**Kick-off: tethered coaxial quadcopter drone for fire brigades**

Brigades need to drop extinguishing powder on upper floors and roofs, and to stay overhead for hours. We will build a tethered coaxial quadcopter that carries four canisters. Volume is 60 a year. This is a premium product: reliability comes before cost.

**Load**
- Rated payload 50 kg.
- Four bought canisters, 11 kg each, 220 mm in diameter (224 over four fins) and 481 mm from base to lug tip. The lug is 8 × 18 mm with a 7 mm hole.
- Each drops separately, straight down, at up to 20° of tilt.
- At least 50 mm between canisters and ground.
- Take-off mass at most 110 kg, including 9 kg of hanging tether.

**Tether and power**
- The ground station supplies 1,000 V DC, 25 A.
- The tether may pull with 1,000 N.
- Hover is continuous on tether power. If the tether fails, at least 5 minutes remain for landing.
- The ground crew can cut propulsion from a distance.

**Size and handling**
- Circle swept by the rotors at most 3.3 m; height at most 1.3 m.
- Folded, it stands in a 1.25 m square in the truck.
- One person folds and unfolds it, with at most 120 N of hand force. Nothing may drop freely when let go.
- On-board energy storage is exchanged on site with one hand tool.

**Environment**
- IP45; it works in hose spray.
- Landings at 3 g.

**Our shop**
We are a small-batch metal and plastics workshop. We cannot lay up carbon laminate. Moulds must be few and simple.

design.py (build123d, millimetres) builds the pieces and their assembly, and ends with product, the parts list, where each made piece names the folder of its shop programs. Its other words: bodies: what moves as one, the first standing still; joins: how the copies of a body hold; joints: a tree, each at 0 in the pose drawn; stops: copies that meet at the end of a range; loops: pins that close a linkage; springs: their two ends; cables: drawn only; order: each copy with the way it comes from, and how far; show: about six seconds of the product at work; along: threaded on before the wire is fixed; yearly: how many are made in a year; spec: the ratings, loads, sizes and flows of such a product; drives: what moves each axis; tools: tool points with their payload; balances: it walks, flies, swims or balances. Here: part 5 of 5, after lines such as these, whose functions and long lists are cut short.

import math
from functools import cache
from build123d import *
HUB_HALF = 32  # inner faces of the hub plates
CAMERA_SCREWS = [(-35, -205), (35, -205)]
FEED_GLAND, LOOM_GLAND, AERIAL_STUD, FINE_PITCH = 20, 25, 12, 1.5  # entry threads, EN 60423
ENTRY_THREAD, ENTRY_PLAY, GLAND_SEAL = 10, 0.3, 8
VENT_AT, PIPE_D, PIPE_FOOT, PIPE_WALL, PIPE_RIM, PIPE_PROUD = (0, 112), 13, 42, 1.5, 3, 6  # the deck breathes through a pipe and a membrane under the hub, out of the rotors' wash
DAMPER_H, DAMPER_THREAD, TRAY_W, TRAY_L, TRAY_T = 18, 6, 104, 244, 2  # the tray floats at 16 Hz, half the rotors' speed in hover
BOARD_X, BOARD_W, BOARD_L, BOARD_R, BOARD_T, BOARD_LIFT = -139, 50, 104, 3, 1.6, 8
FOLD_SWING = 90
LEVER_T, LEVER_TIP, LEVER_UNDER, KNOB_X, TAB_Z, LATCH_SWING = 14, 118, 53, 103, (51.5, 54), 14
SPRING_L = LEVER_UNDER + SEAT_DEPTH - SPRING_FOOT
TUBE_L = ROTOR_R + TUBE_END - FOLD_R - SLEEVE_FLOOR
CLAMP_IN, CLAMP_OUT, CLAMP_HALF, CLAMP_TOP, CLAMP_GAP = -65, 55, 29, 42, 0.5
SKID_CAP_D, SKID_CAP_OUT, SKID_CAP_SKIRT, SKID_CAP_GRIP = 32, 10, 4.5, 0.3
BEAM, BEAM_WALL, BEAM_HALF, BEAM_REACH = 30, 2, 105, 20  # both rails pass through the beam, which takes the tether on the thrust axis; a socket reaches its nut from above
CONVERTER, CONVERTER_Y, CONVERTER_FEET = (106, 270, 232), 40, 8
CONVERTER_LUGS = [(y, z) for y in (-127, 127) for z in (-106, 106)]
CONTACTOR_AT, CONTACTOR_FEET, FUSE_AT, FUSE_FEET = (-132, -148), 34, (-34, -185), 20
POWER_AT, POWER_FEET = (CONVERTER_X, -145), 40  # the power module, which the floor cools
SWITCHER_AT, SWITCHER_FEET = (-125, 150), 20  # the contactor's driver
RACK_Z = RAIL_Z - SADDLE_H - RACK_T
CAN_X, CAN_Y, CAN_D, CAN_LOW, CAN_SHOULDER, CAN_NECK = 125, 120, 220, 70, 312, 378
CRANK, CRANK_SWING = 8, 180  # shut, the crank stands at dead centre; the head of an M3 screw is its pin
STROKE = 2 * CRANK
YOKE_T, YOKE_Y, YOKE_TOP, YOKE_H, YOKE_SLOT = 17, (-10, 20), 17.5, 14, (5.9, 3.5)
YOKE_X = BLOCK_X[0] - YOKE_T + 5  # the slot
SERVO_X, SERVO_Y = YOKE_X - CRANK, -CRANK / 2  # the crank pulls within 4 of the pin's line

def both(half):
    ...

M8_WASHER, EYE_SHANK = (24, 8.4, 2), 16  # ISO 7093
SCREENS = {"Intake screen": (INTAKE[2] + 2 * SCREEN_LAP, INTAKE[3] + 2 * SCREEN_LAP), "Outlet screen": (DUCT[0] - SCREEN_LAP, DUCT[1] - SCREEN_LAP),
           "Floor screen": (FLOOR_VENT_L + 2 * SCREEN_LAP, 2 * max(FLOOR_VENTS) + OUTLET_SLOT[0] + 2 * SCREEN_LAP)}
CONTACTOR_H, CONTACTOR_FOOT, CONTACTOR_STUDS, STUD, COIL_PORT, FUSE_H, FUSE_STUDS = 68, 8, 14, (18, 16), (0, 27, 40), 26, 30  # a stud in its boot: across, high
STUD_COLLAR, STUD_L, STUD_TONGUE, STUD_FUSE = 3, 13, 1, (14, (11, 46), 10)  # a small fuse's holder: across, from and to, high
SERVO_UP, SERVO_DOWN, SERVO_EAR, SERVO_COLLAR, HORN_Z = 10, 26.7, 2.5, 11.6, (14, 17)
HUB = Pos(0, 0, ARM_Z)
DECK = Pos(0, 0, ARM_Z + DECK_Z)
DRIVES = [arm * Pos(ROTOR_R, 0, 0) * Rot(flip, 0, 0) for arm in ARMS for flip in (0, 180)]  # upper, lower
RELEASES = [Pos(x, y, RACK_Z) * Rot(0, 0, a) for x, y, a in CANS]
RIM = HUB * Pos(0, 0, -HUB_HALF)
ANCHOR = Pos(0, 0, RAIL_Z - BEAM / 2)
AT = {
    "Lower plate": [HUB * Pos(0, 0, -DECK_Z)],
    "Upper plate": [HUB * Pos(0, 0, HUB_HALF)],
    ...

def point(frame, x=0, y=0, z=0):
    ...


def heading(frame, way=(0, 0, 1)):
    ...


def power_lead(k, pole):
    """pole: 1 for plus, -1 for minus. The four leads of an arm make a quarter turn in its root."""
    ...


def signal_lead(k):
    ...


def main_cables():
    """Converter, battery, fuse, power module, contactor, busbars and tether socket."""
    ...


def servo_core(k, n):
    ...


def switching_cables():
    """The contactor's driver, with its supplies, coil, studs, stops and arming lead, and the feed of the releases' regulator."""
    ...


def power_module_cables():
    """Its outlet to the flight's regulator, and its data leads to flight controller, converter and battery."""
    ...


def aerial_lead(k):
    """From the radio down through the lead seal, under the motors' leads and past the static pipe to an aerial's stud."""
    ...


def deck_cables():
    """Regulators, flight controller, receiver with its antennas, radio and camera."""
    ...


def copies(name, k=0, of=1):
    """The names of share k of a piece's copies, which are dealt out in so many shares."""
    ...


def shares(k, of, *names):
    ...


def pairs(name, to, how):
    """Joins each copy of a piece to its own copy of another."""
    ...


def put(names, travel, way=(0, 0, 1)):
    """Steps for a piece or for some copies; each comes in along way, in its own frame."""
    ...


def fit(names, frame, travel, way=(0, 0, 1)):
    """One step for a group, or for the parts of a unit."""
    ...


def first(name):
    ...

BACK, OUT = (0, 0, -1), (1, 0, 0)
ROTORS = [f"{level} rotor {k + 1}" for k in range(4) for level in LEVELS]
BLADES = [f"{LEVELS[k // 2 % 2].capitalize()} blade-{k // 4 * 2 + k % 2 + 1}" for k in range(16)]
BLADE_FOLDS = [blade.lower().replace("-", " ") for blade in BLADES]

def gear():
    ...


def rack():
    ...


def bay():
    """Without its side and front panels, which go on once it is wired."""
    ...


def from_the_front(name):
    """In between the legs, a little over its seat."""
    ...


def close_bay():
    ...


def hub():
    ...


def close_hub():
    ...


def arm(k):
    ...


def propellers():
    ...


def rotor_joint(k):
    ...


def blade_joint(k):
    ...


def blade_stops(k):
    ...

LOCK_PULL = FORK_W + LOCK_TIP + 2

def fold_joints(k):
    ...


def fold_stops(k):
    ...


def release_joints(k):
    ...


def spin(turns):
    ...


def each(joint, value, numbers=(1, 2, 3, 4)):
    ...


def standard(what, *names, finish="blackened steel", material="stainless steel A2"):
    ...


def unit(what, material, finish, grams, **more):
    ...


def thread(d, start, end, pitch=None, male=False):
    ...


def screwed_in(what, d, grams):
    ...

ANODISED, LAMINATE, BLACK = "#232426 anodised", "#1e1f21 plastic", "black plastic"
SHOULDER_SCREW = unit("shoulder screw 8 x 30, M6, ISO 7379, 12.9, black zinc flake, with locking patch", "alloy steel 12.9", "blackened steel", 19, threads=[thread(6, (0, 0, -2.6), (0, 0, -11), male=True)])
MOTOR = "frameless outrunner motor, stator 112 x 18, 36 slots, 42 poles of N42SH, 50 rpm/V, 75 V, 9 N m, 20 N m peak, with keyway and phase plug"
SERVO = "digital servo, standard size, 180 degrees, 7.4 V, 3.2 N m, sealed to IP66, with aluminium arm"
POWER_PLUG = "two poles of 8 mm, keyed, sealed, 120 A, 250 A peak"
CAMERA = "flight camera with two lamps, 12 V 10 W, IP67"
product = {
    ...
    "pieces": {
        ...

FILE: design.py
        **standard("ISO2338 4x20", "Pod dowel", finish="stainless steel"),
        **standard("ISO2338 4x40", "Guide pin", finish="stainless steel"),
        **standard("BEARING 6003", "Bearing outer ring", "Bearing inner ring", finish="steel", material="bearing steel"),  # 2RS, C3
        "Pivot screw": SHOULDER_SCREW,
        "Blade screw": SHOULDER_SCREW,
        "Pivot washer": unit("conical spring washer DIN 6796 M6, 6.4 x 14 x 1.5, 2 high when free", "stainless spring steel", "blackened steel", 1.4),
        "Friction washer": unit("friction washer 10.2 x 16 x 1, resin-bonded fibre, from a set of 0.9 to 1.1", "phenolic laminate", LAMINATE, 0.2),
        "Pillar screw": unit("flanged button head screw ISO 7380-2 M5 x 12", "stainless steel A2", "blackened steel", 2.9, threads=[thread(5, (0, 0, 0), (0, 0, -12), male=True)]),
        "Release pin": unit("dowel pin 6 m6 x 45 with a pointed end, hardened and ground stainless", "stainless steel 420", "stainless steel", 9.5),
        "Pin bush": unit("wrapped composite bush 6 x 8 x 6", "mild steel strip with sintered bronze and PTFE lining", "tin", 1),
        "Safety pin": unit("ball lock pin 5 x 30, round handle, stainless, 10 kN double shear", "stainless steel 304", "blackened steel", 10),
        "Wave washer": unit("wave spring washer 8.2 x 16, 2 high when free, 100 N at 1", "stainless spring steel", "stainless steel", 0.5, flexible=True),
        "Anchor washer": unit("large washer ISO 7093 M8, 8.4 x 24 x 2", "stainless steel A2", "stainless steel", 6.3),
        "Root seal": unit("self-adhesive closed-cell EPDM foam tape 9 x 3", "foam", "black rubber", 0.8, flexible=True),
        **{name: unit(f"woven stainless mesh, 0.8 openings, {width} x {length}", "stainless steel 304", "blackened steel", round(width * length / 1000)) for name, (width, length) in SCREENS.items()},
        "Circlip": unit("shaft circlip DIN 471 17 x 1, groove 16.2 x 1.1", "spring steel", "blackened spring steel", 0.83, flexible=True),
        "Shim": unit("shim ring 17 x 21 x 0.3, from a set of 0.1 to 0.5", "stainless steel", "stainless steel", 0.3),
        "Cover spacer": unit("aluminium round spacer M3 x 2, plain, outside 6", "aluminium", "aluminium", 0.1),
        "Door spacer": unit("aluminium round spacer M4 x 2, plain, outside 7", "aluminium", "aluminium", 0.1),
        "Bridge spacer": unit("aluminium round spacer M4 x 20, plain, outside 8", "aluminium", ANODISED, 1.9),
        "Standoff": unit("board spacer M3 x 8, hexagonal, tapped through", "brass", "brass", 1.4, threads=[thread(3, (0, 0, z), (0, 0, BOARD_LIFT / 2)) for z in (0, BOARD_LIFT)]),
        "Beam grommet": unit(f"split cable grommet, 20 hole, 15 bore, {BEAM_WALL} groove", "rubber", "black rubber", 2.2, flexible=True),
        "Feed gland": screwed_in("cable gland M20 x 1.5, cable 7 to 13 mm, nylon, with sealing ring, IP68", FEED_GLAND, 13),
        "Loom gland": screwed_in("cable gland M25 x 1.5 with a slit insert for four round and four flat leads, nylon, with sealing ring, IP66", LOOM_GLAND, 20),
        "Floor gland": screwed_in("cable gland M25 x 1.5 with a slit insert for four flat leads, nylon, with sealing ring, IP66", LOOM_GLAND, 20),
        "Membrane vent": screwed_in("membrane vent M25 x 1.5, 8 l/min at 12 mbar, with sealing ring, IP66", LOOM_GLAND, 10),
        "Radio aerial": screwed_in("dipole aerial 2.4 GHz, 3 dBi, with elbow, sealed M12 x 1.5 stud and coaxial socket, IP67", AERIAL_STUD, 30),
        **{name: unit(f"panel nut M{d} x 1.5", "PA6", BLACK, grams, threads=[thread(d, (0, 0, 0), (0, 0, 5), FINE_PITCH)])
           for d, grams, names in ((AERIAL_STUD, 1, ["Aerial nut"]), (FEED_GLAND, 2, ["Feed gland nut"]), (LOOM_GLAND, 2.5, ["Loom gland nut", "Floor gland nut", "Vent nut"])) for name in names},
        "Damper": unit("waisted silicone gel mount 15 x 18 M4, two tapped holes, 0.5 N/mm", "silicone", "black rubber", 5,
                       threads=[thread(4, (0, 0, 0), (0, 0, DAMPER_THREAD)), thread(4, (0, 0, DAMPER_H), (0, 0, DAMPER_H - DAMPER_THREAD))]),
        "Skid plug": unit(f"domed rubber end plug for 20 x 2.5 tube, head {SKID_CAP_D}", "rubber", "black rubber", 11),
        "Anchor eye": unit(f"lifting eye M8 x {EYE_SHANK}, stainless, 140 kg", "stainless steel", "stainless steel", 50, threads=[thread(8, (0, 0, 0), (0, 0, -EYE_SHANK), male=True)]),
        "Arm tube": unit(f"carbon fibre tube 50 x 46 x {TUBE_L}, roll-wrapped, ground to 50 h9, cut and drilled to order", "carbon fibre", LAMINATE, 220),
        "Stator": unit(MOTOR, "electrical steel", "grey steel", 400),
        "Windings": unit(MOTOR, "copper", "copper", 260),
        "Phase plug": unit(MOTOR, "epoxy", BLACK, 15),
        "Magnets": unit(MOTOR, "neodymium", "nickel", 150),
        "Motor controller": unit("brushless motor controller, field-oriented, 75 V, 60 A, 120 A peak, potted, with a sealed socket for the supply and three sealed, floating ones for the motor, IP67", "epoxy", BLACK, 150),
        "Flight controller": unit("flight controller with inertial unit and barometer, 14 outputs, CAN, two supply inputs, 12 V 5 W, IP67", "aluminium", "dark grey paint", 90),
        "Satellite receiver": unit("satellite receiver with two-antenna heading, 5 V 1 W, IP67", "ABS", BLACK, 45),
        "Antenna": unit("satellite patch antenna, active, 3.3 V 0.05 W, IP67", "ABS", BLACK, 20),
        "Radio": unit("radio link for control and video, 2.4 GHz, two coaxial sockets, 12 V 8 W, IP65", "aluminium", "dark grey paint", 95),
        "Regulator": unit("regulator 75 V to 12 V 5 A and 7.4 V 10 A, each outlet fused, potted", "aluminium", "aluminium", 110),
        "Camera": unit(CAMERA, "ABS", BLACK, 210, threads=[thread(4, (x, y, -HUB_HALF), (x, y, 10 - HUB_HALF)) for x, y in CAMERA_SCREWS]),
        "Lens": unit(CAMERA, "glass", "#27305a plastic", 6),
        "Power socket": unit(f"board socket, {POWER_PLUG}", "PA6", "yellow plastic", 14),
        "Power plug": unit(f"cable plug, {POWER_PLUG}", "PA6", "yellow plastic", 14),
        "Controller plug": unit(f"cable plug with two signal pins, {POWER_PLUG}", "PA6", "yellow plastic", 15),
        "Cable lug": unit("tubular crimp cable lug 50 mm2, M8, narrow palm, barrel sleeved", "copper", "tin", 30),
        "Converter": unit("tether converter 1000 V to 75 V, 20 kW, isolated, current-limited, fused, potted, with fans, a fused 2 A outlet and CAN, IP65", "aluminium", "aluminium", 5600,
                          threads=[thread(5, (CONVERTER[0] / 2 + CONVERTER_FEET, y, z), (CONVERTER[0] / 2 + CONVERTER_FEET - 12, y, z)) for y, z in CONVERTER_LUGS]),
        "Battery": unit("lithium battery 18S 66.6 V 30 Ah, 20 C, with protection, balancing and thermistor, data socket, handle and slide foot, IP65", "ABS", "dark grey plastic", 10200),
        "Battery plug": unit("battery plug, one pole, angled, keyed, sealed, 500 A", "PA6", "orange plastic", 45),
        "Data plug": unit("signal plug, four poles, angled, keyed, sealed", "PA6", BLACK, 8),
        "Power module": unit("power module 75 V, two inputs of 600 A on ideal diodes, 18 A charger, voltage and current sensors, CAN, fused 2 A outlet, potted, IP67", "aluminium", "dark grey paint", 320,
                             threads=[thread(4, (x, 0, 0), (x, 0, 10)) for x in both(POWER_FEET)]),
        "Contactor": unit("sealed latching contactor 500 A, 1000 A for 30 s, 900 V, pulsed coils 12 V, with auxiliary contact", "PA6", BLACK, 430,
                          threads=[thread(8, (x, 0, CONTACTOR_H + STUD_COLLAR), (x, 0, CONTACTOR_H + STUD_L), male=True) for x in both(CONTACTOR_STUDS)]),
        "Stud fuse": unit("fuse 5 A 125 V DC, breaks 10 kA, in a sealed holder with a tongue for an M8 stud", "PA6", BLACK, 12),
        "Stud nut": unit("insulated terminal nut M8", "PA6", BLACK, 7, threads=[thread(8, (0, 0, 0), (0, 0, STUD_L - STUD_COLLAR))]),
        "Contactor driver": unit("latching contactor driver with precharge, two 75 V inputs, two watched stop inputs, a 12 V 0.2 A outlet and a switched 75 V 2 A outlet, potted", "epoxy", BLACK, 110,
                                 threads=[thread(4, (x, 0, 0), (x, 0, 10)) for x in both(SWITCHER_FEET)]),
        "Fuse": unit("fuse 500 A 125 V in its covered holder", "PA6", BLACK, 110, threads=[thread(4, (x, 0, 0), (x, 0, 10)) for x in both(FUSE_FEET)]),
        "Stop button": unit("emergency stop button 22 mm, latching, one break and one make contact, IP65", "PA6", "red plastic", 40, threads=[thread(22, (0, 0, 0), (0, 0, -14), 1, True)]),
        "Stop receiver": unit("radio stop receiver for a 22 mm hole, coded, with its own hand transmitter, 12 V 0.5 W, IP67", "PA6", BLACK, 40, threads=[thread(22, (0, 0, 0), (0, 0, -14), 1, True)]),
        "Stop nut": unit("panel nut M22 x 1", "PA6", BLACK, 3, threads=[thread(22, (0, 0, 0), (0, 0, 5), 1)]),
        "Tether socket": unit("circular panel socket, two poles, keyed, 1000 V 25 A, IP67, all-insulated", "PA6", BLACK, 35, threads=[thread(24, (0, 0, 0), (0, 0, -14), 1, True)]),
        "Tether socket nut": unit("panel nut M24 x 1", "PA6", BLACK, 3, threads=[thread(24, (0, 0, 0), (0, 0, 5), 1)]),
        "Servo": unit(SERVO, "aluminium", BLACK, 60),
        "Servo arm": unit(SERVO, "aluminium", "aluminium", 5, threads=[thread(3, (CRANK, 0, HORN_Z[1]), (CRANK, 0, HORN_Z[0] - 1))]),
        "Canister": unit("dry powder fire-extinguishing canister, finned, 11 kg", "HDPE", "#dcdcde plastic", 11000),
    },
    "bodies": {
        "frame": ["Lower plate-1"],
        **{f"arm {k + 1}": shares(k, 4, "Outer hinge", "Tube pinch screw", "Tube dowel", "Pivot bush", "Friction washer", "Lever pin", "Latch spring", "Arm tube", "End cap", "Tube clamp", "Pod dowel", "Clamp screw",
                                  "Controller case", "Case screw", "Motor controller", "Controller plug", "Motor screw", "Stator carrier", "Winding guard", "Stator", "Windings", "Phase plug",
                                  "Stator dowel", "Carrier dowel", "Bearing outer ring") for k in range(4)},
        **{f"latch {k + 1}": copies("Latch lever", k, 4) for k in range(4)},
        **{f"lock {k + 1}": copies("Safety pin", k, 4) for k in range(4)},
        **{rotor: shares(k, 8, "Bell cap", "Motor shaft", "Flux ring", "Magnets", "Bearing inner ring", "Bearing spacer", "Shim", "Circlip", "Clamp base", "Propeller screw", "Blade washer",
                         "Wave washer", "Bridge spacer", "Clamp bridge", "Blade screw", "Bridge screw") for k, rotor in enumerate(ROTORS)},
        **{body: parts for body, *parts in zip(BLADE_FOLDS, BLADES, copies("Blade tang"), copies("Blade bush"))},
        **{f"crank {k + 1}": shares(k, 4, "Servo arm", "Crank pin") for k in range(4)},
        **{f"yoke {k + 1}": shares(k, 4, "Release yoke", "Release pin", "Guide pin") for k in range(4)},
        **{f"canister {k + 1}": copies("Canister", k, 4) for k in range(4)},
    },
    "joins": [
        *[join for name, to in (("Canopy gasket", "Upper plate"), ("Well gasket", "Upper plate"), ("Lead seal", "Upper plate"), ("Pillar", "Arm root"), ("Inner hinge", "Arm root"),
                                ("Outer hinge", "Arm tube"), ("Winding guard", "Stator carrier"), ("Stator", "Stator carrier"), ("Flux ring", "Bell cap"), ("Magnets", "Flux ring"),
                                ("Motor controller", "Controller case"), ("Rail tee", "Rail"), ("Skid sleeve", "Skid"), ("Air cowl", "Bay lid"), ("Air duct", "Rear panel"),
                                ("Side gasket", "Lower plate"), ("Rear gasket", "Lower plate"), ("Front gasket", "Lower plate"), ("Fold pad", "Inner hinge"), ("Rail", "Anchor beam"),
                                ("Floor screen", "Bay floor"), ("Outlet screen", "Rear panel"), ("Intake screen", "Bay lid"), ("Root seal", "Arm root"),
                                ("Static pipe", "Lower plate"), ("Door gasket", "Battery door"), ("Door spacer", "Battery door"))
          for join in pairs(name, to, "glue")],
        *[[tee, f"Skid-{k % 2 + 1}", "glue"] for k, tee in enumerate(copies("Skid tee"))],
        *[[cap, f"Tube clamp-{2 * k + 2}", "glue"] for k, cap in enumerate(copies("End cap"))],
        # Mounting tape that peels off
        *[join for name, to in (("Flight controller", "Avionics tray"), ("Satellite receiver", "Avionics tray"), ("Radio", "Upper plate"), ("Regulator", "Upper plate"), ("Antenna", "Upper plate"))
          for join in pairs(name, to, "glue")],
        # Soft sealant under the heads of the screws that pierce the deck
        *[[screw, "Upper plate-1", "glue"] for screw in copies("Pillar screw", 1, 2) + copies("Damper screw") + copies("Standoff screw")], *pairs("Cover screw", "Well cover", "glue"),
        # A bead of it round the static pipe, and along every fixed seam of the bay
        *pairs("Static pipe", "Upper plate", "glue"),
        *[join for wall in ("Side panel", "Front panel", "Rear panel") for plate in ("Bay floor", "Bay lid") for join in pairs(wall, plate, "glue")],
        *pairs("Side panel", "Front panel", "glue"), *pairs("Side panel", "Rear panel", "glue"),
        *[join for name, to in (("Pivot bush", "Outer hinge"), ("Catch pin", "Inner hinge"), ("Lever pin", "Outer hinge"), ("Bearing outer ring", "Stator carrier"),
                                ("Bearing inner ring", "Motor shaft"), ("Motor shaft", "Bell cap"), ("Skid plug", "Skid"), ("Release pin", "Release yoke"), ("Guide pin", "Release yoke"),
                                ("Root dowel", "Inner hinge"), ("Tube dowel", "Outer hinge"), ("Pod dowel", "Tube clamp"), ("Pin bush", "Release block"),
                                ("Stator dowel", "Stator carrier"), ("Carrier dowel", "Stator carrier"), ("Blade bush", "Blade tang"))
          for join in pairs(name, to, "press")],
        # Sprung contacts, pulled by hand
        *pairs("Power plug", "Power socket", "press"), *pairs("Controller plug", "Motor controller", "press"), *pairs("Battery plug", "Battery", "press"), *pairs("Data plug", "Battery", "press"),
        *[join for name, to in (("Inner hinge", "Arm root"), ("Outer hinge", "Arm tube"), ("Tube clamp", "Arm tube"), ("Brace clamp", "Leg")) for join in pairs(name, to, "clamp")],
        *[[blade, insert, "overmould"] for name in ("Blade tang", "Blade bush") for blade, insert in zip(BLADES, copies(name))],
        *pairs("Power socket", "Plus busbar", "solder"), *pairs("Power socket", "Minus busbar", "solder"),
        *pairs("Circlip", "Motor shaft", "snap"), *pairs("Beam grommet", "Anchor beam", "snap"),
    ],
    "joints": [*[joint for k in range(4) for joint in fold_joints(k)], *map(rotor_joint, range(8)), *map(blade_joint, range(16)), *[joint for k in range(4) for joint in release_joints(k)]],
    "stops": [*[stop for k in range(4) for stop in fold_stops(k)], *[stop for k in range(16) for stop in blade_stops(k)],
              *[{"joint": f"pin {n}", "at": 0, "between": [f"Release yoke-{n}", f"Release block-{n}"]} for n in (1, 2, 3, 4)]],
    "loops": [{"between": [f"yoke {k + 1}", f"crank {k + 1}"], "type": "slot", "at": point(frame, YOKE_X, SERVO_Y, -YOKE_TOP - 1.5), "axis": [0, 0, 1], "along": heading(frame, (0, 1, 0))}
              for k, frame in enumerate(RELEASES)],
    "springs": [{"copy": f"Latch spring-{k + 1}", "from": [f"arm {k + 1}", point(frame)], "to": [f"latch {k + 1}", point(frame, z=SPRING_L)]} for k, frame in enumerate(AT["Latch spring"])],
    "drives": [*[{"joint": rotor, "by": [f"Stator-{k + 1}", f"Magnets-{k + 1}"], "rated": 9, "peak": 20, "speed": 18600, "brake": False} for k, rotor in enumerate(ROTORS)],
               *[{"joint": f"release {n}", "by": [f"Servo-{n}", f"Servo arm-{n}"], "rated": 1, "peak": 3.2, "speed": 400, "brake": False} for n in (1, 2, 3, 4)]],
    "tools": [{"on": "Rack plate-1", "at": [0, 0, RACK_Z], "payload_kg": 50}],
    "balances": True,

    # 1000 V, 25 A: tether socket to the converter, by a two-core cable of 4 mm2 with a keyed plug.
    # 75 V, 767 A for 30 s: converter and battery, each through an ideal diode of the power module, then through the contactor to the busbars, by 50 mm2 cables.
    #   The converter gives 267 A; hover takes 185 A, full thrust 540 A. The battery, behind a 500 A fuse, adds up to 500 A when the converter is at its limit, and lands the aircraft if the tether fails.
    #   The converter reaches the battery only through the module's charger: 18 A (0.6 C) to 74.5 V, off under 5 and over 45 deg C. Braking pulses pass to the battery, 74 A for 1 s at most.
    #   The module measures voltage and current of both sources, reads the battery's cells and thermistor and the converter's state by a data lead to each (the converter's is also its minus),
    #   and reports by CAN to the flight controller, which holds the battery to 500 A, tells the pilot, and lands when the tether fails or the battery is low, hot or tripped.
    #   Each of the eight motor controllers (60 A, 120 A peak) has two 10 mm2 leads through its arm, with a 120 A plug at each end.
    #   A motor's three phases plug into its controller. The motors have no brakes and no encoders.
    # 75 V, 3 A: the contactor's driver, fed both by the converter's fused outlet and from the supply's stud. Its leads to the two studs each begin at a 5 A fuse on the stud.
    #   The contactor latches: no lost supply and no broken lead opens it.
    #   Plugging in leaves the busbars dead. When the pilot arms, the flight controller has the driver charge them through its resistor, and the contactor closes at 90 %.
    #   The radio stop, worked from the ground, opens it and cuts the releases' supply; so does the stop button, which locks the drives out for work on the ground. Disarming opens it too, and only arming closes it.
    #   The driver watches both stop circuits and the contactor's auxiliary contact, and refuses to arm if one is faulty.
    # 12 V, 0.2 A: the driver's outlet to the stop receiver (0.5 W), by a two-core lead of its own; either of the driver's inputs carries it.
    # 75 V, 2 A: the power module's fused outlet, live from converter or battery, to Regulator-2.
    #   Its 12 V, 5 A feed the flight controller's first input and, on a fuse of their own, radio and camera (through the radio). Two coaxial leads join the radio to its aerials.
    # 75 V, 2 A: the driver's switched outlet to Regulator-1. Its 12 V feed the flight controller's second input; either input alone carries it.
    # 7.4 V, 10 A: Regulator-1 to the signal board, and from there with their pulses to the four servos (2 A each at stall). The board's 5 V tell the flight controller that they are live.
    # 5 V: from the flight controller by a four-core lead to the receiver, which feeds its two antennas by coaxial leads.
    #   Eight twisted pairs take the pulses from the board to the motor controllers' plugs.
    "cables": [*main_cables(), *[power_lead(k, pole) for k in range(8) for pole in (1, -1)], *map(signal_lead, range(8)),
               *[servo_core(k, n) for k in range(4) for n in range(3)], *switching_cables(), *power_module_cables(), *map(aerial_lead, range(2)), *deck_cables()],
    "order": [
        *gear(), *first("@gear"), *put("Rail saddle", 15), *rack(), *fit(["@rack"], HUB, 40, BACK), *bay(), *from_the_front("@bay"), *put("Saddle bolt", 330), *put("Saddle nut", 12),
        {"put": ["Plug shelf-1"], "path": [[0, 40, 0], [0, 0, 90]]}, *put("Shelf screw", 15), *put("Shelf nut", 10),
        *put("Sway plate", 15, BACK), *put("Sway screw", 15), *from_the_front("@lid"), *put("Lid screw", 15),
        *hub(), *fit(["@hub"], HUB, 30), *put("Socket screw", 20), *fit(["@deck"], HUB, 20), *put(copies("Pillar screw", 1, 2), 20),
        # The leads are drawn through the arms with their plugs on, and the hub is closed over them
        *[step for k in range(4) for step in arm(k)], *close_hub(), *propellers(), *close_bay(),
        # The pin is pressed into its yoke on the bench; the servo draws both back while a canister is lifted in, and closes them again
        *put("Canister", 40, BACK), *put("Release pin", 55),
    ],
    "show": [
        {"move": spin(2), "seconds": 1.2, "steady": True},
        {"move": {**spin(3), **each("release", CRANK_SWING, (1, 3))}, "seconds": 0.6, "steady": True},
        {"move": {**spin(4), **each("drop", CAN_LOW, (1, 3)), **each("release", CRANK_SWING, (2, 4))}, "seconds": 0.6, "steady": True},
        {"move": {**spin(5), **each("drop", CAN_LOW, (2, 4))}, "seconds": 0.6, "steady": True},
        {"move": spin(6), "seconds": 0.7},
        {"move": each("lock", LOCK_PULL), "seconds": 0.4},
        {"move": {**each("latch", LATCH_SWING), **{fold: (-85, 85)[k % 2] for k, fold in enumerate(BLADE_FOLDS)}}, "seconds": 1},
        {"move": each("fold", FOLD_SWING), "seconds": 1.6},
    ],
    "spec": {
        "grams": 97000,
        "volts": 75,
        "ip": 45,
        "flows": [{"of": "air", "bar": 0.012, "in": point(RIM, *VENT_AT, ENTRY_THREAD), "out": point(DECK, *VENT_AT, PIPE_PROUD - 1), "bore": 8}],  # the barometer's static pipe
        "loads": [{"on": "Tube clamp-1", "newtons": 490, "way": [0, 0, 1], "at": point(DRIVES[0], z=CLAMP_TOP)},  # full thrust of one arm's two rotors
                  {"on": "Anchor eye-1", "newtons": 1000, "way": [0, 0, -1], "at": point(ANCHOR, z=-BEAM / 2)}],  # the spare thrust, on a taut tether
        "work": [{"drive": "release 1", "by": "motor", "out": "pin 1", "travel": STROKE, "newtons": 85, "rated": 1000}],  # the pin's friction under a full canister
    },
}
